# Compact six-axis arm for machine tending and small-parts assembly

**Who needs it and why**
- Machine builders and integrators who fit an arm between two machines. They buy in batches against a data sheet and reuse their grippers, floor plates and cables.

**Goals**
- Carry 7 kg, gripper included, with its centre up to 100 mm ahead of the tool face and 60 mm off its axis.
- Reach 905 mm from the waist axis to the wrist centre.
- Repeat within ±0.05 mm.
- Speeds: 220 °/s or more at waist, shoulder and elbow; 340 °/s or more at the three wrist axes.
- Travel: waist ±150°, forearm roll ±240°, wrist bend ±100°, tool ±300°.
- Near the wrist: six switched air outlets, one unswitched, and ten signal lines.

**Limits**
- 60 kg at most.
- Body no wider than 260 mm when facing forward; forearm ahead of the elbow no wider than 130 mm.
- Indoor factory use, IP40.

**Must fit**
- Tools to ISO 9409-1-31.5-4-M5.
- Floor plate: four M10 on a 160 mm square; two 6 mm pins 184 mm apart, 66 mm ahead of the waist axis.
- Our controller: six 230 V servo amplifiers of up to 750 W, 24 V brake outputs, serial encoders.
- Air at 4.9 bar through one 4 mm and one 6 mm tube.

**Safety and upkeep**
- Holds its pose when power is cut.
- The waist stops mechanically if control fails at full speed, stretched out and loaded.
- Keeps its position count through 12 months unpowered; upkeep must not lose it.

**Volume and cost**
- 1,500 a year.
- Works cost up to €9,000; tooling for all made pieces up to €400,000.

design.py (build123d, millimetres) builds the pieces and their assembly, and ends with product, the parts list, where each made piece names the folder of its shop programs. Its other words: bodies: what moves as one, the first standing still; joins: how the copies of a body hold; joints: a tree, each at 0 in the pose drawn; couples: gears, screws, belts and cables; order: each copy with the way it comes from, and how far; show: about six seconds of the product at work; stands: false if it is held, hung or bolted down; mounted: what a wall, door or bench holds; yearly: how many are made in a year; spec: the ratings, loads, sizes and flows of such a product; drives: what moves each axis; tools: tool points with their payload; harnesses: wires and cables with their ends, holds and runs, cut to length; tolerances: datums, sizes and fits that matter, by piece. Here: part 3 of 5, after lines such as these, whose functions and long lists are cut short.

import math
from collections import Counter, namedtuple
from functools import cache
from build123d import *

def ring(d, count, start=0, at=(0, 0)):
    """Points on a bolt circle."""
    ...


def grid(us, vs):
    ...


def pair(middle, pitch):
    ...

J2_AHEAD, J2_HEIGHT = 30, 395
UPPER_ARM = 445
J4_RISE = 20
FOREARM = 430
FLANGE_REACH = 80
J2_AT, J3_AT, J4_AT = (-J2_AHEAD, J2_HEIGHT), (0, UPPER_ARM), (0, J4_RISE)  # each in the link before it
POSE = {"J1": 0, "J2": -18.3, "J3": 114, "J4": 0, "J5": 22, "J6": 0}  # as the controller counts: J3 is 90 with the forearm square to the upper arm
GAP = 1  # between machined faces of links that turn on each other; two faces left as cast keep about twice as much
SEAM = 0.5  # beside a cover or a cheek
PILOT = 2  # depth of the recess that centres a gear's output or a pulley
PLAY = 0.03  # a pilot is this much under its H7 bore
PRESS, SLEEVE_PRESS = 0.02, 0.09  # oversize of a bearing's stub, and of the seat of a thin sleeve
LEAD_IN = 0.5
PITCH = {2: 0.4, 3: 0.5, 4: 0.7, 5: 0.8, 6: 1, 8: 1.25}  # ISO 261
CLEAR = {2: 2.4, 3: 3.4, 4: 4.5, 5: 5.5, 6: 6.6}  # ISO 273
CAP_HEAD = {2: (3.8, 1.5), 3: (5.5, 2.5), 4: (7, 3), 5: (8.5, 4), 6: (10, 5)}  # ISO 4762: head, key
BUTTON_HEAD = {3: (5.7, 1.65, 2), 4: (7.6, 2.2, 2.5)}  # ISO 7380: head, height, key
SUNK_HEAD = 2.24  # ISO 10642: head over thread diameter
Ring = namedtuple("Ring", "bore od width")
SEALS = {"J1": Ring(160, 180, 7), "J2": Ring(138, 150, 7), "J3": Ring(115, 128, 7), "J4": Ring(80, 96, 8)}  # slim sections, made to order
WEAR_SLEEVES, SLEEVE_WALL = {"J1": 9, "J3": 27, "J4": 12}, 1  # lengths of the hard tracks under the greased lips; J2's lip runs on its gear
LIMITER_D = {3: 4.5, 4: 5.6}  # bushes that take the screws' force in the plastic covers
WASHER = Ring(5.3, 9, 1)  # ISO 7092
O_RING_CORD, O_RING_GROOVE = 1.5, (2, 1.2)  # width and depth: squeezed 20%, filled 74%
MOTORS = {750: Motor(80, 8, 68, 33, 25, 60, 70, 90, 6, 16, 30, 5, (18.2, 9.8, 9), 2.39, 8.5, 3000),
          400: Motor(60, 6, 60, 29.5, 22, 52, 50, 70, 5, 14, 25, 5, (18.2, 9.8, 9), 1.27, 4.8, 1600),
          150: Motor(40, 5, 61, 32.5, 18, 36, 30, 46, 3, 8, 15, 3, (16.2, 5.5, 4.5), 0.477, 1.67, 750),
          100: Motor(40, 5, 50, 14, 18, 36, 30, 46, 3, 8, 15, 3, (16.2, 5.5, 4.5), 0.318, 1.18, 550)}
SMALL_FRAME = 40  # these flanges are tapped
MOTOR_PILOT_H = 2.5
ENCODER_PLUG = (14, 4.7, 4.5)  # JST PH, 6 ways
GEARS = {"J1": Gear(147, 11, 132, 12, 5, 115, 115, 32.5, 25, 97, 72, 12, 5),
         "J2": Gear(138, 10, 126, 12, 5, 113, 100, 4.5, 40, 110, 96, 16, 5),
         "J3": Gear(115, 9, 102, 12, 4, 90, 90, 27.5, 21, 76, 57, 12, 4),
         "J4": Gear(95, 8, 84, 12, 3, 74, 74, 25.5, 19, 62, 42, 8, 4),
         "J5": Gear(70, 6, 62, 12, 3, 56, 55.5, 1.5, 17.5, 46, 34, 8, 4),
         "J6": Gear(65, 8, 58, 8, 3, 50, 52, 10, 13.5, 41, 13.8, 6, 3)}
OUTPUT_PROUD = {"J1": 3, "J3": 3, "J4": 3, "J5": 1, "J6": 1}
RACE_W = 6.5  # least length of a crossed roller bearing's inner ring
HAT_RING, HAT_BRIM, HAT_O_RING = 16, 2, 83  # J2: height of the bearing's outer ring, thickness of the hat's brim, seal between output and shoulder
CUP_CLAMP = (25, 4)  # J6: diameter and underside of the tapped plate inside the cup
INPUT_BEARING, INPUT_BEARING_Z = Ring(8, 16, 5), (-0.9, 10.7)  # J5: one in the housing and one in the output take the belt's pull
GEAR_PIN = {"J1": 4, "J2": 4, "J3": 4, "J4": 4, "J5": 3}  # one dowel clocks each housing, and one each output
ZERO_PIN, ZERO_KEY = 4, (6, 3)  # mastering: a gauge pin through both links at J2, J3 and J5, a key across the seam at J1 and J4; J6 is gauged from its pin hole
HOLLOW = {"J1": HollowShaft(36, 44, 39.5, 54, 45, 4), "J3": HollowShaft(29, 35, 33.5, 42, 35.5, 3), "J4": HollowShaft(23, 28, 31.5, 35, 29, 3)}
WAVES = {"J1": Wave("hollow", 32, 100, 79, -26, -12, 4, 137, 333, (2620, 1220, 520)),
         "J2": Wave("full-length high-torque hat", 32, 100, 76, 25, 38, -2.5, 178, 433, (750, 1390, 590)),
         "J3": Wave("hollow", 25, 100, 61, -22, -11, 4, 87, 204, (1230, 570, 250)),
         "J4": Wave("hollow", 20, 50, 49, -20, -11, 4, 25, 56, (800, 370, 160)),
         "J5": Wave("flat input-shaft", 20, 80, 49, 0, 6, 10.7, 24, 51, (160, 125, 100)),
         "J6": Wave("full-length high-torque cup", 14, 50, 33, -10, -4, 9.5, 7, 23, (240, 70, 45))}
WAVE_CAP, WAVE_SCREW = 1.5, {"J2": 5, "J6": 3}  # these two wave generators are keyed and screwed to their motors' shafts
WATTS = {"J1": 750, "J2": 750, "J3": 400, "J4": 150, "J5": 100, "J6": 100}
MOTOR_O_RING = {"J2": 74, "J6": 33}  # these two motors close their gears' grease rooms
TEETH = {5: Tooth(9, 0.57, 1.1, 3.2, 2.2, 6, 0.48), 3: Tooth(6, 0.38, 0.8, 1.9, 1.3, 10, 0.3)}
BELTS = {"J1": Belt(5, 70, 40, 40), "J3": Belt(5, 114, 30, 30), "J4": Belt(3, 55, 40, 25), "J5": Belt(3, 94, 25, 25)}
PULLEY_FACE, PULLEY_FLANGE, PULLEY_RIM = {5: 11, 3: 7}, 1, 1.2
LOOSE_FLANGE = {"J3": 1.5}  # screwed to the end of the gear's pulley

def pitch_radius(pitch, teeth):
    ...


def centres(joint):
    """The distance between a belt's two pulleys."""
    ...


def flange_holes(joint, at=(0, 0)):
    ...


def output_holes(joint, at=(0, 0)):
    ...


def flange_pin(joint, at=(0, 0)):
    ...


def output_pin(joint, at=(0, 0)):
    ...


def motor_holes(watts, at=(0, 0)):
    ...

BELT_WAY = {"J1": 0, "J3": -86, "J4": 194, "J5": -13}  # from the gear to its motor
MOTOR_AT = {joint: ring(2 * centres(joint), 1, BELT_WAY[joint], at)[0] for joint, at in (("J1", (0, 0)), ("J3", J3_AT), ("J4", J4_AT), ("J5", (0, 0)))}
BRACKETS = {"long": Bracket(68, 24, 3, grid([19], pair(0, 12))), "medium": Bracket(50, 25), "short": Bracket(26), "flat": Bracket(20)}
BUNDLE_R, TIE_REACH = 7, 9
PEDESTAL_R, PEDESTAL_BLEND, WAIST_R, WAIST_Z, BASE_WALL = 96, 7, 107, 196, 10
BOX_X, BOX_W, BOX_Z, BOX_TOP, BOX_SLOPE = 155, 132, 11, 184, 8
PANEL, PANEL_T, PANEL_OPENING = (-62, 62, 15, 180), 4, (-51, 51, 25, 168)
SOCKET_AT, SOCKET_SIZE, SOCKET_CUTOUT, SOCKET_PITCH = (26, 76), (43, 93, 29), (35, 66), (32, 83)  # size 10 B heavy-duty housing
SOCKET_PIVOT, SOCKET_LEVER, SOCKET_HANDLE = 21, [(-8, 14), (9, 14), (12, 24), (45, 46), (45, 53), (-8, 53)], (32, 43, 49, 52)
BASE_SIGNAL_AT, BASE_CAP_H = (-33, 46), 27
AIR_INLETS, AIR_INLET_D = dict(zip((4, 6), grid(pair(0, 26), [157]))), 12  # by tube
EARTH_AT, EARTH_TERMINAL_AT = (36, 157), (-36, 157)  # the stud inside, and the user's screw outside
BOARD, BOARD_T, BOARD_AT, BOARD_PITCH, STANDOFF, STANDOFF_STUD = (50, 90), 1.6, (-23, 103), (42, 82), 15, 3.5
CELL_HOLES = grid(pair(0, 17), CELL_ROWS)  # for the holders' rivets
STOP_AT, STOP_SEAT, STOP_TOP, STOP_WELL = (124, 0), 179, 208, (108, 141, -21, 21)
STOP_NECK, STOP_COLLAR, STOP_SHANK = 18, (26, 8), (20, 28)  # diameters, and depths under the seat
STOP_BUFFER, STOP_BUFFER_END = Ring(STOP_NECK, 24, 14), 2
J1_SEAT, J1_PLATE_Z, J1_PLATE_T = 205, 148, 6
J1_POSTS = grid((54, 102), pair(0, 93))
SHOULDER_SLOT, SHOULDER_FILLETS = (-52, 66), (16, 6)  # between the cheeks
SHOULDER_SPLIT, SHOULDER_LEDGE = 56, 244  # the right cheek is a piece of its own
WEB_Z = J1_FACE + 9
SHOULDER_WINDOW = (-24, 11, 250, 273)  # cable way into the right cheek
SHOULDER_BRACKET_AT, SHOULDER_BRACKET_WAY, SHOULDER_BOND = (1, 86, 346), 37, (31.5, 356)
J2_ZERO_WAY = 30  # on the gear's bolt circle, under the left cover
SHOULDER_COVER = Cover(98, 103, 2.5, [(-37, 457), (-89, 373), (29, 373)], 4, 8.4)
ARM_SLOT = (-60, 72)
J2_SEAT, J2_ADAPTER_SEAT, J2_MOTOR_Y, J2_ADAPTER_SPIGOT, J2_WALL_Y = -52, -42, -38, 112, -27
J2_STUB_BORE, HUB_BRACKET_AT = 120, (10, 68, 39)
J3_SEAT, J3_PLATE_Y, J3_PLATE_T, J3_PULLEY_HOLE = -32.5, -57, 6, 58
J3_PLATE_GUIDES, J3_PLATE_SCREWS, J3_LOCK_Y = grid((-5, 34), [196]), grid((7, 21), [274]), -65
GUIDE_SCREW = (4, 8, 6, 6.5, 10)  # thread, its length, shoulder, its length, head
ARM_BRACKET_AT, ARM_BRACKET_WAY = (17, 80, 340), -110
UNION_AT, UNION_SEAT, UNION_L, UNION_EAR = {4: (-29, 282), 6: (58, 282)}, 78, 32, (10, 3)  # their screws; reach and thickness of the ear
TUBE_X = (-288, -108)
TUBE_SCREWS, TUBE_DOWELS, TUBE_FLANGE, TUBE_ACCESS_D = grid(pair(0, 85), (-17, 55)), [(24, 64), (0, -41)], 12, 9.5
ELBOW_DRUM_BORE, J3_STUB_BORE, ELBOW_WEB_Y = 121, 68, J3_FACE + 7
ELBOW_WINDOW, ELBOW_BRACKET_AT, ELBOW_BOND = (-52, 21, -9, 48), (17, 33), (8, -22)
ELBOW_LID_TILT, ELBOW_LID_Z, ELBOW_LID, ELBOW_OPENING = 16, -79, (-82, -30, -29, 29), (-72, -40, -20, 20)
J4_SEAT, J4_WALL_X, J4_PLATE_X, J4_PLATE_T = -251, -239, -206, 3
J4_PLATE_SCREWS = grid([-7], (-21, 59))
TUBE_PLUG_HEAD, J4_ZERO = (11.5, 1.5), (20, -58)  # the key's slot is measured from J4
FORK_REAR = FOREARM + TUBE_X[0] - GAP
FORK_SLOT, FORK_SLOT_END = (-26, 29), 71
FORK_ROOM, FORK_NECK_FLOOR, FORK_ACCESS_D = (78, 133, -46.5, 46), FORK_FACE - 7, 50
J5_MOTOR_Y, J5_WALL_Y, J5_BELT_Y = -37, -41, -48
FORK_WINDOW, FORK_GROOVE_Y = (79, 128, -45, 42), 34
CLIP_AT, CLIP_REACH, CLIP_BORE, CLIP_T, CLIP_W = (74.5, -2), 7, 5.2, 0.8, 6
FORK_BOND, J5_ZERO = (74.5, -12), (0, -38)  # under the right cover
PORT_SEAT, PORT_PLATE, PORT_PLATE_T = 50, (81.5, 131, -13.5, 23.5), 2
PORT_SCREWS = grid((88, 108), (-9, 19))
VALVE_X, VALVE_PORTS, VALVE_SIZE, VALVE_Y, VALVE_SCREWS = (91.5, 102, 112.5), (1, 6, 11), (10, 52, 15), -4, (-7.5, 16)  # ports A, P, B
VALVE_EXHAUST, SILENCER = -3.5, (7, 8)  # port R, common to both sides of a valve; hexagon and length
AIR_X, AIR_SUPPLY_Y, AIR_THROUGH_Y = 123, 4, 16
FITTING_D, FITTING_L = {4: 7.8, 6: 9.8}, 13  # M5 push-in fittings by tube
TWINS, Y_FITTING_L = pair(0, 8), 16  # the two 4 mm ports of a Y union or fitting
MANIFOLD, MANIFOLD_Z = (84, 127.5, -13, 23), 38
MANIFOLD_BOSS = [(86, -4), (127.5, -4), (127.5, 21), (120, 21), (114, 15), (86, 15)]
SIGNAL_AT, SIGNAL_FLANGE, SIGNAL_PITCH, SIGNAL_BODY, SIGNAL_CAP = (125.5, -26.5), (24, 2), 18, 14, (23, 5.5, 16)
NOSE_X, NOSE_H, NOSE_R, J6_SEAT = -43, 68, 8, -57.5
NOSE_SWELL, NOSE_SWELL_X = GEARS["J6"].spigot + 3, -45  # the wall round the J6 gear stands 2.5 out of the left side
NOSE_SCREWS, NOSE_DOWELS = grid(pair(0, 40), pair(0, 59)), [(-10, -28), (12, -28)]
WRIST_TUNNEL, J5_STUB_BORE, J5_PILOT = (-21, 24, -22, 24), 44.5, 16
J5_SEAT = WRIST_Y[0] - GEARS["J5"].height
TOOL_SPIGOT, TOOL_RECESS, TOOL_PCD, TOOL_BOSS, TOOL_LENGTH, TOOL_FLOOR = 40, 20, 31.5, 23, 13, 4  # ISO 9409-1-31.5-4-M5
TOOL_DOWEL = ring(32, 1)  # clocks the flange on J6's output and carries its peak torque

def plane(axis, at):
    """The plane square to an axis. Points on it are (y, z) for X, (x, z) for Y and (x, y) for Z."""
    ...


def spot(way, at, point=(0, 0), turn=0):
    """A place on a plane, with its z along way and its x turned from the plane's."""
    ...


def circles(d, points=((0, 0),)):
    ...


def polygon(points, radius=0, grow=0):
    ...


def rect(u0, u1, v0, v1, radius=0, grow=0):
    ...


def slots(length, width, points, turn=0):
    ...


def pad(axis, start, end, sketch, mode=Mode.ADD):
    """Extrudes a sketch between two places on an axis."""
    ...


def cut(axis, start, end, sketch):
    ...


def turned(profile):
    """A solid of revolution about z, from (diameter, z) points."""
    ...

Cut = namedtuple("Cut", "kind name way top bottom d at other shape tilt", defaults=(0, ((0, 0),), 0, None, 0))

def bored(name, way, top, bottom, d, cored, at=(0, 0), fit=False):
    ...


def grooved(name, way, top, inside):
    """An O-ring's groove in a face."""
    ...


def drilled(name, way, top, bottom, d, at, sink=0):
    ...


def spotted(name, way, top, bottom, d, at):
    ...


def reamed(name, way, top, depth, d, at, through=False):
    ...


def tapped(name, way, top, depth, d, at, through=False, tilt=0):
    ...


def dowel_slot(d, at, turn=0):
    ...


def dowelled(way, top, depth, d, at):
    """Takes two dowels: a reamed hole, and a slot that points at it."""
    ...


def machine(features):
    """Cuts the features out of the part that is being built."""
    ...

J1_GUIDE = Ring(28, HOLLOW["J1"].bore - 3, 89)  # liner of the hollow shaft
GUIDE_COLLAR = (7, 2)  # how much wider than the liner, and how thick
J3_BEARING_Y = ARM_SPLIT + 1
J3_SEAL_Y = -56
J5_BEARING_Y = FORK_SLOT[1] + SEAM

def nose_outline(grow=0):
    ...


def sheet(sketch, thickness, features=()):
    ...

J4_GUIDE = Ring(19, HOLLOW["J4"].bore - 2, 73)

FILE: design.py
def make_encoder_board():
    return sheet(rect(*pair(0, BOARD[0]), *pair(0, BOARD[1])) - circles(3.2, grid(*(pair(0, p) for p in BOARD_PITCH)) + CELL_HOLES), BOARD_T)


# ================================================================ turned pieces: outside and inside as (diameter, z), from the top down
Lathe = namedtuple("Lathe", "outside inside")


def turned_piece(profile, features=()):
    with BuildPart() as part:
        add(turned(profile.outside + profile.inside[::-1]))
        if features:
            machine(features)
    return part.part

def guide_profile(guide, seat):
    """A liner that keeps the harness off a spinning hollow shaft. It is pressed into a wall, seat thick, until its bead snaps out behind."""
    collar, high, tight = guide.od + GUIDE_COLLAR[0], GUIDE_COLLAR[1], guide.od + 0.06
    bead = [(guide.od - 0.2, seat + 4), (guide.od + 0.6, seat + 1.2), (guide.od + 0.6, seat + 0.7), (tight, seat)]
    return Lathe([(guide.od - 0.6, guide.width), (guide.od - 0.2, guide.width - 1), *bead, (tight, 0), (collar, 0), (collar, -high)],
                 [(guide.bore + 0.6, guide.width), (guide.bore, guide.width - 1), (guide.bore, -high + 1.5), (guide.bore + 3, -high)])


J1_CABLE_GUIDE, J4_CABLE_GUIDE = guide_profile(J1_GUIDE, 8.5), guide_profile(J4_GUIDE, 5.5)


def make_j1_cable_guide():
    return turned_piece(J1_CABLE_GUIDE)


def make_j4_cable_guide():
    return turned_piece(J4_CABLE_GUIDE)


def stop_pin_profile():
    """z = 0 is the floor of the well. The shank is pressed in until the collar seats; a cone leads from the collar into the neck."""
    (collar, step), (shank, end), top, c = STOP_COLLAR, STOP_SHANK, STOP_TOP - STOP_SEAT, LEAD_IN
    return Lathe([(STOP_NECK - 2, top), (STOP_NECK, top - 1), (STOP_NECK, 2), (STOP_NECK + 3, 0), (collar - PLAY, 0), (collar - PLAY, c - step), (collar - 2 * c, -step),
                  (shank + 2 * PRESS, -step), (shank + 2 * PRESS, 1 - end), (shank - 2 * c, -end)], [(0, top), (0, -end)])


STOP_PIN = stop_pin_profile()


def make_stop_pin():
    return turned_piece(STOP_PIN)


def j2_adapter_profile():
    """z = 0 lies on the gear's flange, the motor stands on top."""
    gear, top, rim, spigot_d, pilot, c = GEARS["J2"], J2_MOTOR_Y - J2_SEAT, J2_ADAPTER_SEAT - J2_SEAT, J2_ADAPTER_SPIGOT - 0.08, MOTORS[750].pilot, LEAD_IN
    return Lathe([(spigot_d - 2 * c, top), (spigot_d, top - c), (spigot_d, rim), (gear.od - 2 * c, rim), (gear.od, rim - c), (gear.od, 0)],
                 [(pilot + 2 * c, top), (pilot, top - c), (pilot, gear.depth + SEAM), (gear.spigot, gear.depth + SEAM), (gear.spigot, 1), (gear.spigot + 1, 0)])


J2_ADAPTER = j2_adapter_profile()
J2_ADAPTER_CUTS = [grooved("motor O-ring", "+Z", J2_MOTOR_Y - J2_SEAT, MOTOR_O_RING["J2"] - 0.5),
                   drilled("gear", "+Z", J2_ADAPTER_SEAT - J2_SEAT, 0, CLEAR[5], flange_holes("J2")),
                   drilled("gear dowel", "+Z", J2_ADAPTER_SEAT - J2_SEAT, 0, GEAR_PIN["J2"] + 0.2, flange_pin("J2")),
                   tapped("motor", "+Z", J2_MOTOR_Y - J2_SEAT, J2_MOTOR_Y - J2_SEAT - GEARS["J2"].depth - SEAM, 6, motor_holes(750), through=True)]


def make_j2_adapter():
    return turned_piece(J2_ADAPTER, J2_ADAPTER_CUTS)


def groove_side(pitch, teeth):
    """One side of the groove at +x: centre of its root, both ends of its flank, centre of the tip's radius, and where that meets the land."""
    tooth, outside = TEETH[pitch], pulley_diameter(pitch, teeth) / 2
    along, across = (Vector(1, 0).rotate(Axis.Z, tooth.flare + turn) for turn in (0, 90))
    root = Vector(outside - tooth.depth + tooth.groove / 2, 0)
    foot = root + across * (tooth.groove / 2)
    beside = foot + across * tooth.tip
    flank = math.sqrt((outside - tooth.tip) ** 2 - beside.dot(across) ** 2) - beside.dot(along)
    tip = beside + along * flank
    return [(p.X, p.Y) for p in (root, foot, foot + along * flank, tip, tip.normalized() * outside)]


def grooves(pitch, teeth):
    tooth, (root, foot, top, _, land) = TEETH[pitch], groove_side(pitch, teeth)
    with BuildSketch() as groove:
        with BuildLine():
            RadiusArc((root[0] - tooth.groove / 2, 0), foot, tooth.groove / 2)
            Line(foot, top)
            RadiusArc(top, land, -tooth.tip)
            Polyline(land, (land[0] + 1, land[1]), (land[0] + 1, 0))
            mirror(about=Plane.XZ)
        make_face()
    with BuildSketch() as sketch:
        with PolarLocations(0, teeth):
            add(groove.sketch)
    return sketch.sketch


def pulley_diameter(pitch, teeth):
    return round(2 * (pitch_radius(pitch, teeth) - TEETH[pitch].land), 2)


def gear_pulley_profile(joint):
    """z = 0 lies on the end of the gear's hollow shaft, which centres the pulley."""
    belt, shaft = BELTS[joint], HOLLOW[joint]
    d, top = pulley_diameter(belt.pitch, belt.gear_teeth), PULLEY_FLANGE + PULLEY_FACE[belt.pitch]
    return Lathe([(d, top), (d, PULLEY_FLANGE), (d + 2 * PULLEY_RIM, PULLEY_FLANGE), (d + 2 * PULLEY_RIM, -PILOT)],
                 [(shaft.bore + 1, top), (shaft.bore, top - LEAD_IN), (shaft.bore, 0), (shaft.end_d, 0), (shaft.end_d, 0.3 - PILOT), (shaft.end_d + 0.6, -PILOT)])


def gear_pulley_cuts(joint):
    belt, shaft = BELTS[joint], HOLLOW[joint]
    top = PULLEY_FLANGE + PULLEY_FACE[belt.pitch]
    return [Cut("grooves", "teeth", "+Z", top, PULLEY_FLANGE, TEETH[belt.pitch].groove, groove_side(belt.pitch, belt.gear_teeth), shape=grooves(belt.pitch, belt.gear_teeth)),
            drilled("screws", "+Z", top, 0, CLEAR[shaft.screw], ring(shaft.pcd, 6))]


def make_j1_gear_pulley():
    return turned_piece(gear_pulley_profile("J1"), gear_pulley_cuts("J1"))


def make_j3_gear_pulley():
    return turned_piece(gear_pulley_profile("J3"), gear_pulley_cuts("J3"))


def make_j3_pulley_flange():
    """It keeps the belt on. With it unscrewed, the belt slides off both pulleys."""
    belt, shaft = BELTS["J3"], HOLLOW["J3"]
    return sheet(circles(pulley_diameter(belt.pitch, belt.gear_teeth) + 2 * PULLEY_RIM) - circles(CLEAR[shaft.screw], ring(shaft.pcd, 6)), LOOSE_FLANGE["J3"])


def make_j4_gear_pulley():
    return turned_piece(gear_pulley_profile("J4"), gear_pulley_cuts("J4"))


TOOL_PLATE = FLANGE_REACH + J6_SEAT - GEARS["J6"].height - 0.2
TOOL_FLANGE = Lathe([(TOOL_SPIGOT - 1, 0), (TOOL_SPIGOT - 0.02, -LEAD_IN), (TOOL_SPIGOT - 0.02, -TOOL_PLATE), (TOOL_BOSS - PLAY, -TOOL_PLATE),
                     (TOOL_BOSS - PLAY, LEAD_IN - TOOL_LENGTH), (TOOL_BOSS - 1, -TOOL_LENGTH)],
                    [(TOOL_RECESS + 1, 0), (TOOL_RECESS, -LEAD_IN), (TOOL_RECESS, TOOL_FLOOR - TOOL_LENGTH), (0, TOOL_FLOOR - TOOL_LENGTH), (0, -TOOL_LENGTH)])
TOOL_FLANGE_CUTS = [tapped("tool", "+Z", 0, 6, 5, ring(TOOL_PCD, 4, 45)), reamed("tool pin", "+Z", 0, 5, 5, ring(TOOL_PCD, 1, 180)),
                    drilled("J6 output", "+Z", TOOL_FLOOR - TOOL_LENGTH, -TOOL_LENGTH, CLEAR[3], output_holes("J6")), reamed("drive pin", "-Z", -TOOL_PLATE, 5, 3, TOOL_DOWEL)]


def make_tool_flange():
    return turned_piece(TOOL_FLANGE, TOOL_FLANGE_CUTS)


# ================================================================ milled pieces
J6_MOTOR_SEAT, J6_FLOOR = NOSE_X - 2.3, J6_SEAT + GEARS["J6"].depth + SEAM
J6_ADAPTER_CUTS = [
    bored("motor pilot", "-X", J6_SEAT - 1, NOSE_X + 0.5, MOTORS[100].pilot, 0, fit=True),
    bored("gear pilot", "-X", J6_SEAT, J6_FLOOR, GEARS["J6"].spigot, MOTORS[100].pilot, fit=True),
    spotted("motor screw heads", "-X", J6_FLOOR, J6_MOTOR_SEAT, 5.9, motor_holes(100)),
    drilled("motor", "-X", J6_MOTOR_SEAT, NOSE_X, CLEAR[3], motor_holes(100)),
    drilled("wrist housing", "-X", J6_SEAT, NOSE_X, CLEAR[3], NOSE_SCREWS),
    tapped("gear", "-X", J6_SEAT, 9, 3, flange_holes("J6")),
    grooved("motor O-ring", "+X", NOSE_X, MOTOR_O_RING["J6"] - 0.5),
    *dowelled("+X", NOSE_X, 5.5, 3, NOSE_DOWELS),
]


def swell_outline():
    with BuildSketch() as sketch:
        add(nose_outline())
        Circle(NOSE_SWELL / 2)
        fillet(sketch.vertices().filter_by(lambda v: abs(v.Y) < NOSE_SWELL / 4), NOSE_R)
    return sketch.sketch


def make_j6_adapter():
    with BuildPart() as part:
        pad("X", J6_SEAT, NOSE_SWELL_X, swell_outline())
        pad("X", NOSE_SWELL_X, NOSE_X, nose_outline())
        machine(J6_ADAPTER_CUTS)
    return part.part


OUTLETS, GALLERY = grid(VALVE_X, VALVE_PORTS[::2]), (VALVE_PORTS[1], MANIFOLD_Z + 5)
EXHAUST_GALLERY, SILENCER_AT = (VALVE_EXHAUST, MANIFOLD_Z + 4.5), (AIR_X, VALVE_EXHAUST - 1)  # it vents into the fork
AIR_FEEDS = {4: (AIR_X, AIR_SUPPLY_Y), 6: (AIR_X, AIR_THROUGH_Y)}
VALVE_MANIFOLD_CUTS = [
    tapped("switched ports", "+Z", PORT_SEAT, 4.5, 5, OUTLETS),
    tapped("unswitched port", "+Z", PORT_SEAT, PORT_SEAT - MANIFOLD_Z, 5, [AIR_FEEDS[6]], through=True),
    tapped("port plate", "+Z", FORK_ROOM[3], FORK_ROOM[3] - MANIFOLD_Z, 3, PORT_SCREWS, through=True),
    drilled("ways to the ports", "-Z", MANIFOLD_Z, PORT_SEAT - 5, 2, OUTLETS),
    drilled("ways from the gallery", "-Z", MANIFOLD_Z, GALLERY[1], 1.5, grid(VALVE_X, [GALLERY[0]])),
    drilled("ways to the exhaust gallery", "-Z", MANIFOLD_Z, EXHAUST_GALLERY[1], 2, grid(VALVE_X, [VALVE_EXHAUST])),
    tapped("supply and silencer", "-Z", MANIFOLD_Z, 4.8, 5, [AIR_FEEDS[4], SILENCER_AT]),
    tapped("valves", "-Z", MANIFOLD_Z, 5.6, 2, grid(VALVE_X, VALVE_SCREWS)),
    tapped("gallery plugs", "-X", MANIFOLD[0], 5, 4, [GALLERY, EXHAUST_GALLERY]),
    drilled("galleries", "-X", MANIFOLD[0] + 5, AIR_X - 1, 3, [GALLERY, EXHAUST_GALLERY]),
]


def manifold_outlines():
    with BuildSketch() as boss:
        add(polygon(MANIFOLD_BOSS))
        hollow, *corners = boss.vertices().sort_by_distance(MANIFOLD_BOSS[4])
        fillet(corners, 2.8)
        fillet(boss.vertices().sort_by_distance(hollow)[0], 6.5)
    return rect(*MANIFOLD, 2), boss.sketch


def make_valve_manifold():
    body, boss = manifold_outlines()
    with BuildPart() as part:
        pad("Z", MANIFOLD_Z, FORK_ROOM[3], body)
        pad("Z", FORK_ROOM[3], PORT_SEAT, boss)
        machine(VALVE_MANIFOLD_CUTS)
    return part.part


def make_port_plate():
    return sheet(rect(*PORT_PLATE, 3) - circles(CLEAR[3], PORT_SCREWS) - circles(FITTING_D[4] + 0.6, OUTLETS) - circles(FITTING_D[6] + 0.6, [AIR_FEEDS[6]]), PORT_PLATE_T)


# ================================================================ bought parts
def hexagon(across_flats):
    with BuildSketch() as sketch:
        RegularPolygon(across_flats / 2, 6, major_radius=False)
    return sketch.sketch


@cache
def make_screw(standard, d, length):
    tip = [(d, 0.6 * PITCH[d] - length), (d - 1.2 * PITCH[d], -length), (0, -length)]
    if standard == "ISO4762":
        (head, key), top = CAP_HEAD[d], d
        profile = [(0.9 * head, top), (head, 0.9 * top), (head, 0), (d, 0)]
    elif standard == "ISO7380":
        head, top, key = BUTTON_HEAD[d]
        profile = [(0.5 * head, top), (0.9 * head, 0.4 * top), (head, 0.15 * top), (head, 0), (d, 0)]
    elif standard == "ISO10642":
        top, key = 0, BUTTON_HEAD[d][2]
        profile = [(SUNK_HEAD * d, 0), (d, (1 - SUNK_HEAD) * d / 2)]
    else:
        top, key, profile = 0, d / 2, [(d, 0)]
    with BuildPart() as part:
        add(turned([(0, top), *profile, *tip]))
        cut("Z", top, top - 0.4 * d, hexagon(key))
    return part.part


def make_dowel(d, length):
    return turned([(0, 0), (d - 0.6, 0), (d, 0.8), (d, length - 0.8), (d - 0.6, length), (0, length)])


def keyed(motor, play=0):
    """The section of a motor's shaft with its key."""
    return circles(motor.shaft + play) + rect(0, motor.shaft / 2 + 0.4 * motor.key + 5 * play, *pair(0, motor.key + play))


def socket_pocket(x, z, plug):
    cut("X", x + 1, x - plug[2], rect(*pair(0, plug[0]), *pair(z, plug[1])))


def power_socket(motor):
    return motor.square / 2, -motor.stator - motor.brake / 2


def encoder_socket(motor):
    return motor.cap / 2, -motor.stator - motor.brake - motor.encoder / 3


def make_motor_stator(watts):
    m = MOTORS[watts]
    square = rect(*pair(0, m.square), *pair(0, m.square), m.square / 10)
    with BuildPart() as part:
        pad("Z", 0, -m.stator, square)
        pad("Z", 0, MOTOR_PILOT_H, circles(m.pilot - PLAY))
        for turn in range(45, 360, 90):  # reliefs for the screws and their driver
            cut("Z", -m.flange, -m.stator, slots(2 * m.screw + 20, 2 * m.screw, ring(m.pcd + 20, 1, turn), turn))
        cut("Z", 0, -m.flange, circles(m.screw if m.square == SMALL_FRAME else CLEAR[m.screw], motor_holes(watts)))
        cut("Z", MOTOR_PILOT_H, -m.stator, circles(m.shaft + 0.1))
        cut("Z", -2 * m.flange, m.flange - m.stator, circles(m.square / 2 + 1))
    return part.part


def make_motor_rotor(watts):
    m = MOTORS[watts]
    with BuildPart() as part:
        pad("Z", m.reach, -m.stator - m.brake - m.encoder / 2, circles(m.shaft))
        pad("Z", m.reach, 0.4 * m.reach, keyed(m))
        pad("Z", -2 * m.flange - 0.2, m.flange + 0.2 - m.stator, circles(m.square / 2))
        cut("Z", m.reach, m.reach - 2.5 * m.key, circles(m.key))
    return part.part


def make_motor_brake(watts):
    m = MOTORS[watts]
    x, z = power_socket(m)
    with BuildPart() as part:
        pad("Z", -m.stator, -m.stator - m.brake, circles(m.pcd - 2 * m.screw - 2))
        pad("X", 0, x, rect(*pair(0, m.plug[0]), *pair(z, m.plug[1]), 1, grow=2))
        socket_pocket(x, z, m.plug)
        cut("Z", -m.stator, -m.stator - m.brake, circles(m.shaft + 0.1))
    return part.part


def make_motor_encoder(watts):
    m = MOTORS[watts]
    (x, z), top = encoder_socket(m), -m.stator - m.brake
    with BuildPart() as part:
        pad("Z", top, top - m.encoder, circles(m.cap - 1))
        fillet(part.edges().sort_by(Axis.Z)[0], m.cap / 10)
        pad("X", 0, x, rect(*pair(0, ENCODER_PLUG[0]), *pair(z, ENCODER_PLUG[1]), 1, grow=2))
        socket_pocket(x, z, ENCODER_PLUG)
        cut("Z", top, top - m.encoder / 2 - 1, circles(m.shaft + 0.1))
    return part.part


def o_ring_groove(joint):
    """Root diameter, middle and width of the groove in a gear's spigot."""
    return GEARS[joint].spigot - 2 * O_RING_GROOVE[1], -2.4, O_RING_GROOVE[0]


def race_z(joint):
    """Where the crossed roller bearing begins."""
    return min(WAVES[joint].floor, GEARS[joint].height - RACE_W)


def gear_flange_features(joint):
    g = GEARS[joint]
    cut("Z", 0, g.flange, circles(CLEAR[g.screw], flange_holes(joint)))
    if joint in GEAR_PIN:
        cut("Z", 0, g.flange, dowel_slot(GEAR_PIN[joint], flange_pin(joint)))
    if joint in WAVE_SCREW:
        root, z, width = o_ring_groove(joint)
        cut("Z", *pair(z, width), circles(g.od) - circles(root))


def gear_spigot(g):
    return [(g.od, 0), (g.spigot - PLAY, 0), (g.spigot - PLAY, LEAD_IN - g.depth), (g.spigot - 1, -g.depth)]


def make_gear_housing(joint):
    """Circular spline and the outer ring of the crossed roller bearing."""
    g, wave, top = GEARS[joint], WAVES[joint], GEARS[joint].height - OUTPUT_PROUD[joint]
    room, wall = wave.d + 3, wave.low - 0.3
    if joint in WAVE_SCREW:
        inside = [(room, -g.depth)]
    elif joint in HOLLOW:
        inside = [(HOLLOW[joint].shaft + 0.1, -g.depth), (HOLLOW[joint].shaft + 0.1, wall), (room, wall)]
    else:
        seat, low, high = INPUT_BEARING.od, INPUT_BEARING_Z[0], INPUT_BEARING_Z[0] + INPUT_BEARING.width
        inside = [(seat - 2, -g.depth), (seat - 2, low), (seat, low), (seat, high), (seat + 4, high), (seat + 4, wall), (room, wall)]
    inside += [(room, race_z(joint) - 0.2), (g.output + 0.1, race_z(joint) - 0.2), (g.output + 0.1, top)]
    with BuildPart() as part:
        add(turned([*inside, (g.body - 1.6, top), (g.body - PLAY, top - 0.8), (g.body - PLAY, g.flange), (g.od - 1.6, g.flange), (g.od, g.flange - 0.8), *gear_spigot(g)]))
        gear_flange_features(joint)
    return part.part


def make_hat_gear_housing():
    """J2: the flexible hat, whose brim is clamped to the outer ring of the crossed roller bearing."""
    g, wave = GEARS["J2"], WAVES["J2"]
    with BuildPart() as part:
        add(turned([(wave.d + 0.4, -g.depth), (wave.d + 0.4, wave.high), (wave.d + 2.4, wave.high), (wave.d + 2.4, wave.floor), (g.spigot - 7, wave.floor), (g.spigot - 7, HAT_BRIM),
                    (g.body + 0.1, HAT_BRIM), (g.body + 0.1, HAT_RING), (g.od - 1.2, HAT_RING), (g.od, HAT_RING - 2), *gear_spigot(g)]))
        gear_flange_features("J2")
        cut("Z", g.flange, HAT_RING, circles(CAP_HEAD[g.screw][0] + 0.5, flange_holes("J2")) + circles(ZERO_PIN, ring(g.pcd, 1, J2_ZERO_WAY)))
    return part.part


def output_seat(joint):
    """Height of the face that the next link is screwed to, and the depth of its threads."""
    g = GEARS[joint]
    return (FLANGE_REACH + J6_SEAT - TOOL_LENGTH if joint == "J6" else g.height), 1.5 * g.out_screw + 0.7


def gear_output_features(joint):
    seat, depth = output_seat(joint)
    cut("Z", seat, seat - depth, circles(GEARS[joint].out_screw, output_holes(joint)))
    if joint in GEAR_PIN:
        cut("Z", seat, seat - 5.5, dowel_slot(GEAR_PIN[joint], output_pin(joint)))


def make_gear_output(joint):
    """Inner ring of the crossed roller bearing, with the flexible cup."""
    g, wave = GEARS[joint], WAVES[joint]
    with BuildPart() as part:
        add(turned([(0, g.height), (g.output - 1, g.height), (g.output - PLAY, g.height - LEAD_IN), (g.output - PLAY, race_z(joint)), (0, race_z(joint))]))
        if race_z(joint) < wave.floor:
            cut("Z", race_z(joint), wave.floor, circles(wave.d + 3.4))
        pad("Z", wave.floor, wave.low, circles(wave.d + 2.4) - circles(wave.d + 0.4))
        if joint in HOLLOW:
            cut("Z", wave.floor, g.height, circles(HOLLOW[joint].shaft + 0.1))
        if joint == "J5":
            pad("Z", wave.floor, wave.floor - 1, circles(wave.d + 2.4) - circles(g.out_pcd - 10))  # the cup's diaphragm and boss
            cut("Z", wave.floor, wave.floor - SEAM, circles(g.body) - circles(g.output - PLAY))
            pad("Z", g.height, g.height + PILOT, circles(J5_PILOT - PLAY))
            cut("Z", wave.floor, wave.floor + INPUT_BEARING.width, circles(INPUT_BEARING.od))
            cut("Z", wave.floor, wave.floor + INPUT_BEARING.width + SEAM, circles(INPUT_BEARING.od - 3))
        if joint == "J6":
            pad("Z", wave.floor, CUP_CLAMP[1], circles(CUP_CLAMP[0]) - circles(2.4 * WAVE_SCREW[joint]))
            cut("Z", g.height, output_seat(joint)[0], circles(TOOL_BOSS))
            cut("Z", g.height, g.height - 3, circles(3 + PLAY, TOOL_DOWEL))
            pad("Z", wave.floor, wave.floor - 2, circles(CUP_CLAMP[0]))
        gear_output_features(joint)
    return part.part


def make_hat_gear_output():
    """J2: circular spline and the inner ring of the crossed roller bearing."""
    g, bore, low = GEARS["J2"], WAVES["J2"].d + 3, HAT_BRIM + 0.2
    with BuildPart() as part:
        add(turned([(bore, low), (bore, g.height), (g.output - 1, g.height), (g.output - PLAY, g.height - LEAD_IN), (g.output - PLAY, HAT_RING), (g.body, HAT_RING), (g.body, low)]))
        machine([grooved("O-ring", "+Z", g.height, HAT_O_RING - 0.5)])
        gear_output_features("J2")
    return part.part


MOTOR_FLANGE_Z = {"J2": J2_SEAT - J2_MOTOR_Y, "J6": J6_SEAT - NOSE_X}  # in the gear's coordinates
INPUT_THREAD = 5.5


def make_wave_generator(joint):
    g, wave, motor = GEARS[joint], WAVES[joint], MOTORS[WATTS[joint]]
    with BuildPart() as part:
        pad("Z", wave.low, wave.high, circles(wave.d))
        if joint in HOLLOW:
            shaft = HOLLOW[joint]
            pad("Z", -shaft.end, g.height - SEAM, circles(shaft.shaft))
            pad("Z", -shaft.end, -g.depth - 0.2, circles(shaft.end_d - PLAY))
            cut("Z", -shaft.end, g.height, circles(shaft.bore))
            cut("Z", -shaft.end, INPUT_THREAD - shaft.end, circles(shaft.screw, ring(shaft.pcd, 6)))
        elif joint in WAVE_SCREW:
            end = MOTOR_FLANGE_Z[joint] + motor.reach
            hub = min(wave.low, end - 0.6 * motor.reach)
            pad("Z", hub, max(end + WAVE_CAP, wave.low), circles(2 * motor.shaft))
            cut("Z", hub, end, keyed(motor, 0.02))
            cut("Z", end, end + WAVE_CAP, circles(CLEAR[WAVE_SCREW[joint]]))
            cut("Z", end + WAVE_CAP, g.height, circles(2 * WAVE_SCREW[joint]))
        else:
            end, (near, far), b = J5_BELT_Y - J5_SEAT - PULLEY_FACE[3] / 2 - PULLEY_FLANGE, INPUT_BEARING_Z, INPUT_BEARING
            cut("Z", wave.low, near + b.width + SEAM, circles(b.od + 6))
            pad("Z", end, far + b.width, circles(b.bore))
            pad("Z", near + b.width, far, circles(b.bore + 1.8))
            pad("Z", -g.depth - 1, end, keyed(motor))
    return part.part


SET_SCREW = {5: (4, 8), 3: (3, 4)}


def make_pulley(joint, open_end=False):
    """A flanged stock pulley with a keyway at +x and a set screw opposite. With an open end it has one flange, and slides into its belt."""
    belt, motor = BELTS[joint], MOTORS[WATTS[joint]]
    d, half = pulley_diameter(belt.pitch, belt.motor_teeth), PULLEY_FACE[belt.pitch] / 2
    with BuildPart() as part:
        pad("Z", -half, half - SEAM * open_end, circles(d) - grooves(belt.pitch, belt.motor_teeth))
        for hand in (-1,) if open_end else (-1, 1):
            pad("Z", hand * half, hand * (half + PULLEY_FLANGE), circles(d + 2 * PULLEY_RIM))
        cut("Z", -2 * half, 2 * half, keyed(motor, 0.02))
        cut("X", 0, -d, circles(SET_SCREW[belt.pitch][0]))
    return part.part


def belt_path(joint):
    """Pitch radii of the gear's and the motor's pulley, the slant of the runs, and their length."""
    belt = BELTS[joint]
    r1, r2 = (pitch_radius(belt.pitch, teeth) for teeth in (belt.gear_teeth, belt.motor_teeth))
    slant = math.asin((r1 - r2) / centres(joint))
    return r1, r2, slant, centres(joint) * math.cos(slant)


def belt_point(joint, s, h):
    """The point s along the belt, clockwise from the top of the gear's pulley, and h outside the pitch line."""
    r1, r2, a, run = belt_path(joint)
    s %= BELTS[joint].pitch * BELTS[joint].teeth
    wrap = r2 * (math.pi - 2 * a)
    if s < run:
        x, r, t, on = 0, r1, math.pi / 2 - a, s
    elif s < run + wrap:
        x, r, t, on = centres(joint), r2, math.pi / 2 - a - (s - run) / r2, 0
    elif s < 2 * run + wrap:
        x, r, t, on = centres(joint), r2, a - math.pi / 2, s - run - wrap
    else:
        x, r, t, on = 0, r1, a - math.pi / 2 - (s - 2 * run - wrap) / r1, 0
    return x + (r + h) * math.cos(t) + on * math.sin(t), (r + h) * math.sin(t) - on * math.cos(t)


def pulley_turns(joint):
    """Angles at which a groove of the gear's and of the motor's pulley meets a tooth of the belt."""
    _, r2, slant, run = belt_path(joint)
    first = BELT_WAY[joint] + 90 - math.degrees(slant)
    return first, first - math.degrees(-run % BELTS[joint].pitch / r2)


def make_belt(joint):
    belt, (r1, r2, slant, run) = BELTS[joint], belt_path(joint)
    tooth, wrap = TEETH[belt.pitch], r2 * (math.pi - 2 * slant)
    flank = [(-0.48, 0), (-0.42, 0.5), (-0.2, 0.88), (0.2, 0.88), (0.42, 0.5), (0.48, 0)]  # facets for the round tooth
    teeth = [belt_point(joint, k * belt.pitch + u * tooth.groove, 0.02 - tooth.land - h * tooth.depth) for k in range(belt.teeth) for u, h in flank]
    a, b, c, d = (belt_point(joint, s, tooth.back) for s in (0, run, run + wrap, 2 * run + wrap))
    with BuildPart() as part:
        with BuildSketch():
            with BuildLine():
                Line(a, b)
                ThreePointArc(b, (centres(joint) + r2 + tooth.back, 0), c)
                Line(c, d)
                ThreePointArc(d, (-r1 - tooth.back, 0), a)
            make_face()
            add(polygon(teeth), mode=Mode.SUBTRACT)
        extrude(amount=tooth.width / 2, both=True)
    return part.part


def make_bearing_ring(b, outer):
    """The rings of a sealed ball bearing, which hold each other along the line of the balls."""
    face, way = (b.od, -1) if outer else (b.bore, 1)
    race, ball = (b.bore + b.od) / 2 - 2 - way * 0.05, 2
    return turned([(face + way * 0.6, 0), (face, 0.3), (face, b.width - 0.3), (face + way * 0.6, b.width), (race, b.width),
                   (race, b.width / 2 + ball), (race + 2 * ball, b.width / 2), (race, b.width / 2 - ball), (race, 0)])


def make_lip_seal(joint):
    s = SEALS[joint]
    return turned([(s.bore + 1, 0), (s.od, 0), (s.od, s.width - 0.5), (s.od - 1, s.width), (s.od - 3, s.width), (s.od - 3, 1.5),
                   (s.bore + 3.5, 1.5), (s.bore + 3.5, s.width - 1), (s.bore, s.width - 1.5), (s.bore, s.width - 2.5)])


def make_wear_sleeve(joint):
    """Its long lead-in opens the seal's lip."""
    d, length = SEALS[joint].bore, WEAR_SLEEVES[joint]
    bore = d - 2 * SLEEVE_WALL
    return turned([(bore + 0.6, 0), (d, 0), (d, length - 2), (d - 1.4, length), (bore, length), (bore, 0.3)])


def make_limiter(screw, length):
    return sheet(circles(LIMITER_D[screw]) - circles(screw + 0.3), length)


def make_guide_screw():
    thread, length, shoulder, neck, head = GUIDE_SCREW
    with BuildPart() as part:
        add(turned([(0, -length), (thread, -length), (thread, 0), (shoulder, 0), (shoulder, neck), (head, neck), (head, neck + 4), (head - 1, neck + 4.5), (0, neck + 4.5)]))
        cut("Z", neck + 4.5, neck + 2, hexagon(3))
    return part.part


def o_ring_bore(joint):
    return round(o_ring_groove(joint)[0] - 0.1, 1)


def make_o_ring(bore):
    with BuildPart() as part:
        Torus((bore + O_RING_CORD) / 2, O_RING_CORD / 2)
    return part.part


def make_stop_buffer():
    """A cap whose end lies on the pin's."""
    (bore, d, high), end = STOP_BUFFER, STOP_BUFFER_END
    return turned([(0, end), (d - 2, end), (d, end - 1), (d, end - high), (bore - SOFT_GRIP, end - high), (bore - SOFT_GRIP, 0), (0, 0)])


def make_main_socket():
    wide, long, high = SOCKET_SIZE
    with BuildPart() as part:
        pad("Z", 0, 5, rect(*pair(0, wide), *pair(0, long), 4) - circles(CLEAR[4], grid(*(pair(0, p) for p in SOCKET_PITCH))))
        pad("Z", 5, high, rect(*pair(0, wide - 2), *pair(0, long - 20), 4))
        cut("Z", high, high - 10, rect(*pair(0, wide - 7), *pair(0, long - 25), 2))
        cut("Z", 0, 8, rect(*pair(0, SOCKET_CUTOUT[0]), *pair(0, SOCKET_CUTOUT[1]), 2))
        cut("Z", high - 10, high - 15, circles(2, POWER_PINS) + circles(1.2, CONTROL_PINS) + circles(4, EARTH_CONTACTS))
        for end in (-1, 1):
            pad("Y", end * (long / 2 - 10), end * (long / 2 - 8.8), polygon(SOCKET_LEVER, 2) - slots(14, 6, [(-5, SOCKET_PIVOT + 22)]))
            pad("Y", end * (long / 2 - 10), end * (long / 2 - 7), circles(8, [(0, SOCKET_PIVOT)]))
        pad("Y", *pair(0, long - 20), rect(*SOCKET_HANDLE, 1))
    return part.part


# Power and control have inserts of their own, 22 mm apart. The earth bar lies between them, on the frame's two leading contacts.
POWER_PINS = grid([5 * (k - 2.5) for k in range(6)], (-26, -21, -16))
CONTROL_PINS = grid([4.4 * (k - 2.5) for k in range(6)], [8 + 3 * k for k in range(6)])
EARTH_BAR, EARTH_CONTACTS = grid([3.8 * (k - 3.5) for k in range(8)], (-7, -4, -1)), grid(pair(0, 22), [-4])
SIGNAL_PINS = ring(8.4, 8) + ring(2.8, 2)


def make_signal_socket():
    side, thick = SIGNAL_FLANGE
    with BuildPart() as part:
        pad("Z", 0, thick, rect(*pair(0, side), *pair(0, side), 3) - circles(CLEAR[3], grid(pair(0, SIGNAL_PITCH), pair(0, SIGNAL_PITCH))))
        pad("Z", -8, 0, circles(SIGNAL_BODY))
        pad("Z", thick, SIGNAL_CAP[2] - 2, circles(18))
        cut("Z", SIGNAL_CAP[2] - 2, 6, circles(1.2, SIGNAL_PINS))
    return part.part


def make_signal_cap(high):
    d, low, _ = SIGNAL_CAP
    with BuildPart() as part:
        add(turned([(0, high), (d - 2, high), (d, high - 1), (d, low), (18, low), (18, high - 2), (0, high - 2)]))
        cut("Z", low, high, circles(2, ring(d + 1, 18)))
    return part.part


INLET_ELBOW = (17, -9)  # the tube's mouth: along x, and behind the panel


def make_air_inlet(tube):
    reach, back = INLET_ELBOW
    with BuildPart() as part:
        pad("Z", back - 5, 15, circles(AIR_INLET_D))
        pad("Z", -3, 0, hexagon(14))
        pad("Z", 15, 17.5, circles(tube + 4))
        pad("X", 0, reach, circles(tube + 3.5, [(0, back)]))
        cut("Z", 17.5, back - 3.5, circles(tube + 0.2))
        cut("X", 0, reach, circles(tube, [(0, back)]))
    return part.part


def make_air_union(tube):
    """Its screw stands on the origin, and the hoses lie along y. The 6 mm line's union forks toward +y."""
    (reach, thick), d = UNION_EAR, FITTING_D[tube] + 2
    inlet = [(reach, d / 2)]
    outlets = inlet if tube == 4 else grid([reach + u for u in TWINS], [d / 2])
    with BuildPart() as part:
        pad("Y", -UNION_L / 2, 4, circles(d, inlet))
        pad("Y", 4, UNION_L / 2, circles(FITTING_D[4] + 2, outlets))
        pad("Z", 0, thick, rect(-4, reach + 2, -4, 4, 2) - circles(CLEAR[3]))
        cut("Y", -UNION_L / 2, 7, circles(tube, inlet))
        cut("Y", 5, UNION_L / 2, circles(4, outlets))
    return part.part


def make_inlet_nut():
    return sheet(hexagon(14) - circles(AIR_INLET_D), 4)


def make_port_plug():
    d, high = FITTING_D[4], 3.5
    with BuildPart() as part:
        add(turned([(0, -4), (5, -4), (5, 0), (d, 0), (d, high - 0.5), (d - 1, high), (0, high)]))
        cut("Z", high, 1, hexagon(2.5))
    return part.part


def make_air_fitting():
    d = FITTING_D[4]
    return turned([(2.5, -4), (5, -4), (5, 0), (d, 0), (d, FITTING_L - 2.5), (d - 2, FITTING_L - 2.5), (d - 2, FITTING_L - 1), (d, FITTING_L - 1),
                   (d, FITTING_L), (4, FITTING_L), (4, 2), (2.5, 2)])


def make_y_fitting():
    """Its two barrels swivel on the threaded stem."""
    d, ports = FITTING_D[4], grid([0], TWINS)
    with BuildPart() as part:
        pad("Z", -4, 0, circles(5))
        pad("Z", 0, 3, hexagon(8))
        pad("Z", 3, Y_FITTING_L - 2, slots(2 * TWINS[1] + d, d, [(0, 0)], 90))
        pad("Z", Y_FITTING_L - 2, Y_FITTING_L, circles(d - 1, ports))
        cut("Z", -4, 5, circles(2.5))
        cut("Z", 4, 6, slots(2 * TWINS[1], 2.5, [(0, 0)], 90))
        cut("Z", 4, Y_FITTING_L, circles(4, ports))
    return part.part


def make_silencer():
    flats, length = SILENCER
    with BuildPart() as part:
        add(turned([(0, -4), (5, -4), (5, 0), (flats - 0.5, 0), (flats - 1.5, length), (0, length)]))
        pad("Z", 0, 3, hexagon(flats))
        cut("Z", -4, length - 1, circles(3))
        cut("X", -flats, flats, circles(2.5, [(0, length - 3)]))
    return part.part


def make_valve():
    wide, long, high = VALVE_SIZE
    with BuildPart() as part:
        pad("Z", 0, -high, rect(*pair(0, wide), *pair(VALVE_Y, long), 1) - circles(CLEAR[2], grid([0], VALVE_SCREWS)))
        cut("Z", 0, -4, circles(2, grid([0], (*VALVE_PORTS, VALVE_EXHAUST))))
        cut("Y", VALVE_Y + long / 2, VALVE_Y + long / 2 - 3, rect(*pair(0, 6.2), *pair(-high / 2, 3.6)))  # JST ZH, 3 ways
    return part.part


LOCK_WASHERS, NUT_H = {3: Ring(3.2, 6, 0.4), 4: Ring(4.3, 8, 0.5)}, 3.2  # DIN 6798 A, ISO 4032 M4
LOCK_WASHER_T = LOCK_WASHERS[4].width


def make_lock_washer(screw):
    bore, d, thick = LOCK_WASHERS[screw]
    return sheet(circles(d) - circles(bore) - circles(0.15 * d, ring(d, 11)), thick)


def make_washer():
    return sheet(circles(WASHER.od) - circles(WASHER.bore), WASHER.width)


def make_nut():
    return sheet(hexagon(7) - circles(4), NUT_H)

def make_standoff():
    with BuildPart() as part:
        pad("Z", 0, STANDOFF, hexagon(5.5))
        pad("Z", 0, -STANDOFF_STUD, circles(3))
        cut("Z", STANDOFF, STANDOFF / 2, circles(3))
    return part.part


SOFT_GRIP = 0.5  # a rubber plug or bush is this much over its hole


def make_tube_plug():
    """Its head stops in a counterbore, and has a notch for a pick. The shank is hollow, so that it gives."""
    d, (head, high) = TUBE_ACCESS_D + SOFT_GRIP, TUBE_PLUG_HEAD
    with BuildPart() as part:
        add(turned([(0, 0), (head - 0.2, 0), (head - 0.2, -high), (d, -high), (d, -5), (d - 1.5, -6), (d - 4, -6), (d - 4, -3), (0, -3)]))
        cut("Z", 0, -high, rect(3, head, -1.5, 1.5))
    return part.part


def make_fork_plug():
    """Its lip stops on the wall and its bead springs out behind it. The tab peels it out."""
    d, wall, lip = FORK_ACCESS_D + SOFT_GRIP, FORK_ROOM[0] - FORK_SLOT_END, 1.5
    with BuildPart() as part:
        add(turned([(0, 0), (d, 0), (d, -wall), (d + 1, -wall - 0.3), (d - 1.5, -wall - 1.5), (d - 4, -wall - 1.5), (d - 4, -1), (0, -1)]))
        pad("Z", 0, lip, (circles(d + 7) & rect(*pair(0, d + 0.5), -d, d)) + slots(24, 12, [(0, d / 2)], 90))
    return part.part


TIE_MOUNT_SIZE = (12, 3.4)


def make_tie_mount():
    side, high = TIE_MOUNT_SIZE
    with BuildPart() as part:
        pad("Z", 0, 1, rect(*pair(0, side), *pair(0, side), 1))
        pad("X", *pair(0, 3), rect(*pair(0, 6), 1, high) - rect(*pair(0, 3.6), 1, high - 1))
    return part.part


def make_cable_clip():
    eye = [(CLIP_REACH, CLIP_BORE / 2 + CLIP_T)]
    with BuildPart() as part:
        pad("Y", *pair(0, CLIP_W), rect(-3.5, CLIP_REACH + 1, 0, 2 * CLIP_T) + circles(CLIP_BORE + 2 * CLIP_T - 0.1, eye) - circles(CLIP_BORE, eye))
        cut("Z", 0, 2 * CLIP_T, circles(CLEAR[3]))
    return part.part


BUSH_BORE = 12  # grips the 12.5 mm bundle


def make_cable_bush():
    return turned([(BUSH_BORE + 3, 0), (J4_GUIDE.bore + SOFT_GRIP, 0), (J4_GUIDE.bore + SOFT_GRIP, 9), (BUSH_BORE + 3, 9), (BUSH_BORE, 7), (BUSH_BORE, 2)])


# ================================================================ places
BASE = Location()
SHOULDER = BASE * Rot(0, 0, POSE["J1"])
ARM = SHOULDER * Pos(-J2_AHEAD, 0, J2_HEIGHT) * Rot(0, -POSE["J2"], 0)
ELBOW = ARM * Pos(0, 0, UPPER_ARM) * Rot(0, 90 - POSE["J3"], 0)
FORK = ELBOW * Pos(-FOREARM, 0, J4_RISE) * Rot(-POSE["J4"], 0, 0)
WRIST = FORK * Rot(0, -POSE["J5"], 0)
TOOL = WRIST * spot("-X", -FLANGE_REACH) * Rot(0, 0, POSE["J6"])
GEAR = {"J1": BASE * spot("+Z", J1_SEAT), "J2": ARM * spot("-Y", J2_SEAT), "J3": ARM * spot("+Y", J3_SEAT, J3_AT),
        "J4": ELBOW * spot("-X", J4_SEAT, J4_AT), "J5": FORK * spot("+Y", J5_SEAT), "J6": WRIST * spot("-X", J6_SEAT)}
OUTPUT = {"J1": SHOULDER * spot("+Z", J1_SEAT), "J2": SHOULDER * spot("-Y", J2_SEAT, J2_AT), "J3": ELBOW * spot("+Y", J3_SEAT),
          "J4": FORK * spot("-X", FOREARM + J4_SEAT), "J5": WRIST * spot("+Y", J5_SEAT), "J6": TOOL * Pos(0, 0, -FLANGE_REACH - J6_SEAT)}
# Belt drives: link, place of the gear, the way that its input looks, the way that the motor's shaft looks, motor flange, middle of the belt, turn of the motor's sockets
BeltDrive = namedtuple("BeltDrive", "link at input_way motor_way flange middle sockets")
INPUT_END = {"J1": J1_SEAT - HOLLOW["J1"].end, "J3": J3_SEAT - HOLLOW["J3"].end, "J4": J4_SEAT + HOLLOW["J4"].end}
TO_BELT = {pitch: PULLEY_FLANGE + face / 2 for pitch, face in PULLEY_FACE.items()}
BELT_DRIVES = {"J1": BeltDrive(BASE, (0, 0), "-Z", "+Z", J1_PLATE_Z - J1_PLATE_T, INPUT_END["J1"] - TO_BELT[5], 180),
               "J3": BeltDrive(ARM, J3_AT, "-Y", "-Y", J3_PLATE_Y + J3_PLATE_T, INPUT_END["J3"] - TO_BELT[5], -90),
               "J4": BeltDrive(ELBOW, J4_AT, "+X", "-X", J4_PLATE_X + J4_PLATE_T, INPUT_END["J4"] + TO_BELT[3], 90),
               "J5": BeltDrive(FORK, (0, 0), "-Y", "-Y", J5_MOTOR_Y, J5_BELT_Y, 90)}
MOTOR = {j: GEAR[j] * Pos(0, 0, z) * Rot(0, 0, turn) for (j, z), turn in zip(MOTOR_FLANGE_Z.items(), (180, -90))}
ROTOR = {j: GEAR[j] * Pos(0, 0, z) for j, z in MOTOR_FLANGE_Z.items()}
WAVE = {j: GEAR[j] for j in MOTOR_FLANGE_Z}
BELT, MOTOR_PULLEY, GEAR_PULLEY = {}, {}, {}
for j, drive in BELT_DRIVES.items():
    gear_turn, motor_turn = pulley_turns(j)
    MOTOR[j] = drive.link * spot(drive.motor_way, drive.flange, MOTOR_AT[j], drive.sockets)
    ROTOR[j] = drive.link * spot(drive.motor_way, drive.flange, MOTOR_AT[j], motor_turn)
    MOTOR_PULLEY[j] = drive.link * spot(drive.motor_way, drive.middle, MOTOR_AT[j], motor_turn)
    GEAR_PULLEY[j] = drive.link * spot(drive.input_way, INPUT_END.get(j, drive.middle), drive.at, gear_turn)
    WAVE[j] = GEAR_PULLEY[j] * Rot(180, 0, 0) * Pos(0, 0, HOLLOW[j].end if j in HOLLOW else J5_SEAT - J5_BELT_Y)
    BELT[j] = drive.link * plane(drive.input_way, drive.middle).location * Pos(*drive.at) * Rot(0, 0, BELT_WAY[j])
BEARING = {"J2": ARM * spot("+Y", SHOULDER_SLOT[1]), "J3": ELBOW * spot("+Y", J3_BEARING_Y), "J5": WRIST * spot("+Y", J5_BEARING_Y)}
SEAL = {"J1": SHOULDER * spot("+Z", WAIST_Z + GAP), "J2": SHOULDER * spot("-Y", SHOULDER_SLOT[0] - 1, J2_AT),
        "J3": ELBOW * spot("+Y", J3_SEAL_Y), "J4": ELBOW * spot("+X", TUBE_X[0] + 1, J4_AT)}
SLEEVE = {"J1": BASE * spot("+Z", WAIST_Z), "J3": ARM * spot("+Y", ARM_SLOT[0] + SEAM, J3_AT), "J4": FORK * spot("+X", FORK_REAR)}
INPUT_BEARINGS = [GEAR["J5"] * Pos(0, 0, z) for z in INPUT_BEARING_Z]
BOND = {"shoulder": SHOULDER * spot("+Y", SHOULDER_BRACKET_AT[1], SHOULDER_BOND, -90), "forearm": ELBOW * spot("-X", TUBE_X[1], ELBOW_BOND, 90),
        "fork": FORK * spot("+Y", FORK_GROOVE_Y, FORK_BOND, 20)}  # earth screws; the wire leaves along x
BOND_SCREW, LUG_T = {"shoulder": (4, 8), "forearm": (4, 8), "fork": (3, 6)}, 0.8  # each has a serrated washer on its lug
BRACKET = {"base": BASE * Pos(BUNDLE_R, 0, J1_PLATE_Z - J1_PLATE_T - BRACKETS["long"].t),
           "shoulder": SHOULDER * spot("+Y", SHOULDER_SPLIT, (BUNDLE_R, sum(SHOULDER_WINDOW[2:]) / 2)),
           "shoulder cheek": SHOULDER * spot("+Y", SHOULDER_BRACKET_AT[1], SHOULDER_BRACKET_AT[::2], SHOULDER_BRACKET_WAY),
           "hub": ARM * spot("+Y", HUB_BRACKET_AT[1], HUB_BRACKET_AT[::2]),
           "arm cheek": ARM * spot("+Y", ARM_BRACKET_AT[1], ARM_BRACKET_AT[::2], ARM_BRACKET_WAY),
           "elbow": ELBOW * spot("-X", TUBE_X[1], ELBOW_BRACKET_AT)}
TIE_MOUNT = WRIST * spot("+Y", MOTORS[100].square / 2, ring(34, 1, 180)[0], 0)
CLIP = FORK * spot("+Y", FORK_GROOVE_Y, CLIP_AT, 90)
PANEL_OUT = BOX_X + PANEL_T
EARTH, EARTH_LUG_Z = BASE * spot("-X", BOX_X, EARTH_AT), LOCK_WASHER_T + NUT_H
EARTH_TERMINAL = BASE * spot("+X", PANEL_OUT, EARTH_TERMINAL_AT)
MAIN_SOCKET = BASE * spot("+X", PANEL_OUT, SOCKET_AT)
SIGNAL_SOCKETS = [BASE * spot("+X", PANEL_OUT, BASE_SIGNAL_AT), FORK * spot("+Z", PORT_SEAT, SIGNAL_AT)]
INLET = {tube: BASE * spot("+X", BOX_X, at, -90 if at[0] > 0 else 180) for tube, at in AIR_INLETS.items()}
FITTING = {tube: FORK * spot("-Z", MANIFOLD_Z, at) for tube, at in AIR_FEEDS.items()}
SILENCER_PLACE = FORK * spot("-Z", MANIFOLD_Z, SILENCER_AT)
UNION = {tube: ARM * spot("+Y", UNION_SEAT, at, 180 * (at[0] > 0)) for tube, at in UNION_AT.items()}
VALVES = [FORK * Pos(x, 0, MANIFOLD_Z) for x in VALVE_X]
J4_GUIDE_AT = FORK * spot("+X", FORK_NECK_FLOOR)
ELBOW_UNDERSIDE = ELBOW * Rot(0, ELBOW_LID_TILT, 0)


def on(frame, way, at, points):
    return [frame * spot(way, at, point) for point in points]


def cap(d, length):
    return "ISO4762", d, length


def button(d, length):
    return "ISO7380", d, length


def set_screw(joint, pulley):
    d, length = SET_SCREW[BELTS[joint].pitch]
    return ("ISO4026", d, length), on(pulley, "-X", -MOTORS[WATTS[joint]].shaft / 2 - length, [(0, 0)])


LINKS = ["base", "shoulder", "upper arm", "forearm", "fork", "wrist", "flange"]
JOINTS = list(POSE)
CARRIER = dict(zip(JOINTS, ["base", "upper arm", "upper arm", "forearm", "fork", "wrist"]))  # the link that carries a joint's motor and gear housing
DRIVEN = dict(zip(JOINTS, ["shoulder", "shoulder", "forearm", "fork", "wrist", "flange"]))  # the link on its gear's output
# what they fasten: body, screw, places. Cap screws are of class 12.9, button and countersunk ones of 10.9.
# Those that join metal go in with thread locker, which also seals the J2 and J6 motors' screws against grease and the gallery plugs against air.
# Earth screws go in dry, and so do those of the plastic covers, which bear on limiters.
SCREWS = {
    **{f"{j} gear": (CARRIER[j], cap(GEARS[j].screw, length), on(GEAR[j], "+Z", GEARS[j].flange, flange_holes(j)))
       for j, length in (("J1", 20), ("J2", 30), ("J3", 20), ("J4", 16), ("J6", 16))},
    "J5 gear": ("fork", button(3, 12), on(GEAR["J5"], "-Z", 0, flange_holes("J5"))),
    "J1 output": ("shoulder", cap(5, 16), on(SHOULDER, "+Z", WEB_Z, output_holes("J1"))),
    "J2 output": ("shoulder", cap(5, 12), on(SHOULDER, "-Y", -SHOULDER_COVER.seam, output_holes("J2", J2_AT))),
    "J3 output": ("forearm", cap(4, 12), on(ELBOW, "+Y", ELBOW_WEB_Y, output_holes("J3"))),
    "J4 output": ("fork", cap(4, 12), on(FORK, "-X", FORK_NECK_FLOOR, output_holes("J4"))),
    "J5 output": ("wrist", ("ISO10642", 4, 10), on(WRIST, "+Y", WRIST_TUNNEL[0], output_holes("J5"))),
    "J6 output": ("flange", cap(3, 8), on(TOOL, "+Z", TOOL_FLOOR - TOOL_LENGTH, output_holes("J6"))),
    **{f"{j} gear pulley": (f"{j} input", cap(HOLLOW[j].screw, length),
                            on(GEAR_PULLEY[j], "+Z", PULLEY_FLANGE + PULLEY_FACE[BELTS[j].pitch] + LOOSE_FLANGE.get(j, 0), ring(HOLLOW[j].pcd, 6)))
       for j, length in (("J1", 16), ("J3", 18), ("J4", 12))},
    "J5 gear pulley": ("J5 input", *set_screw("J5", GEAR_PULLEY["J5"])),
    **{f"{j} motor pulley": (f"{j} rotor", *set_screw(j, MOTOR_PULLEY[j])) for j in BELTS},
    **{f"{j} wave generator": (f"{j} rotor", cap(WAVE_SCREW[j], length), on(ROTOR[j], "+Z", MOTORS[WATTS[j]].reach + WAVE_CAP, [(0, 0)])) for j, length in (("J2", 12), ("J6", 8))},
    "J1 motor": ("base", cap(6, 14), on(MOTOR["J1"], "-Z", -MOTORS[750].flange, motor_holes(750))),
    "J2 motor": ("upper arm", cap(6, 16), on(MOTOR["J2"], "-Z", -MOTORS[750].flange, motor_holes(750))),
    "J3 motor": ("upper arm", cap(5, 12), on(MOTOR["J3"], "-Z", -MOTORS[400].flange - WASHER.width, motor_holes(400))),
    "J4 motor": ("forearm", button(3, 8), on(MOTOR["J4"], "+Z", J4_PLATE_T, motor_holes(150))),
    "J5 motor": ("fork", button(3, 8), on(MOTOR["J5"], "+Z", J5_MOTOR_Y - J5_WALL_Y, motor_holes(100))),
    "J6 motor": ("wrist", button(3, 8), on(WRIST, "-X", J6_MOTOR_SEAT, motor_holes(100))),
    "J1 motor plate": ("base", cap(5, 16), on(BASE, "-Z", J1_PLATE_Z - J1_PLATE_T, J1_POSTS)),
    "J3 motor plate": ("upper arm", cap(5, 16), on(ARM, "-Y", J3_LOCK_Y - WASHER.width, J3_PLATE_SCREWS)),
    "J4 motor plate": ("forearm", cap(4, 10), on(ELBOW, "+X", J4_PLATE_X + J4_PLATE_T, J4_PLATE_SCREWS)),
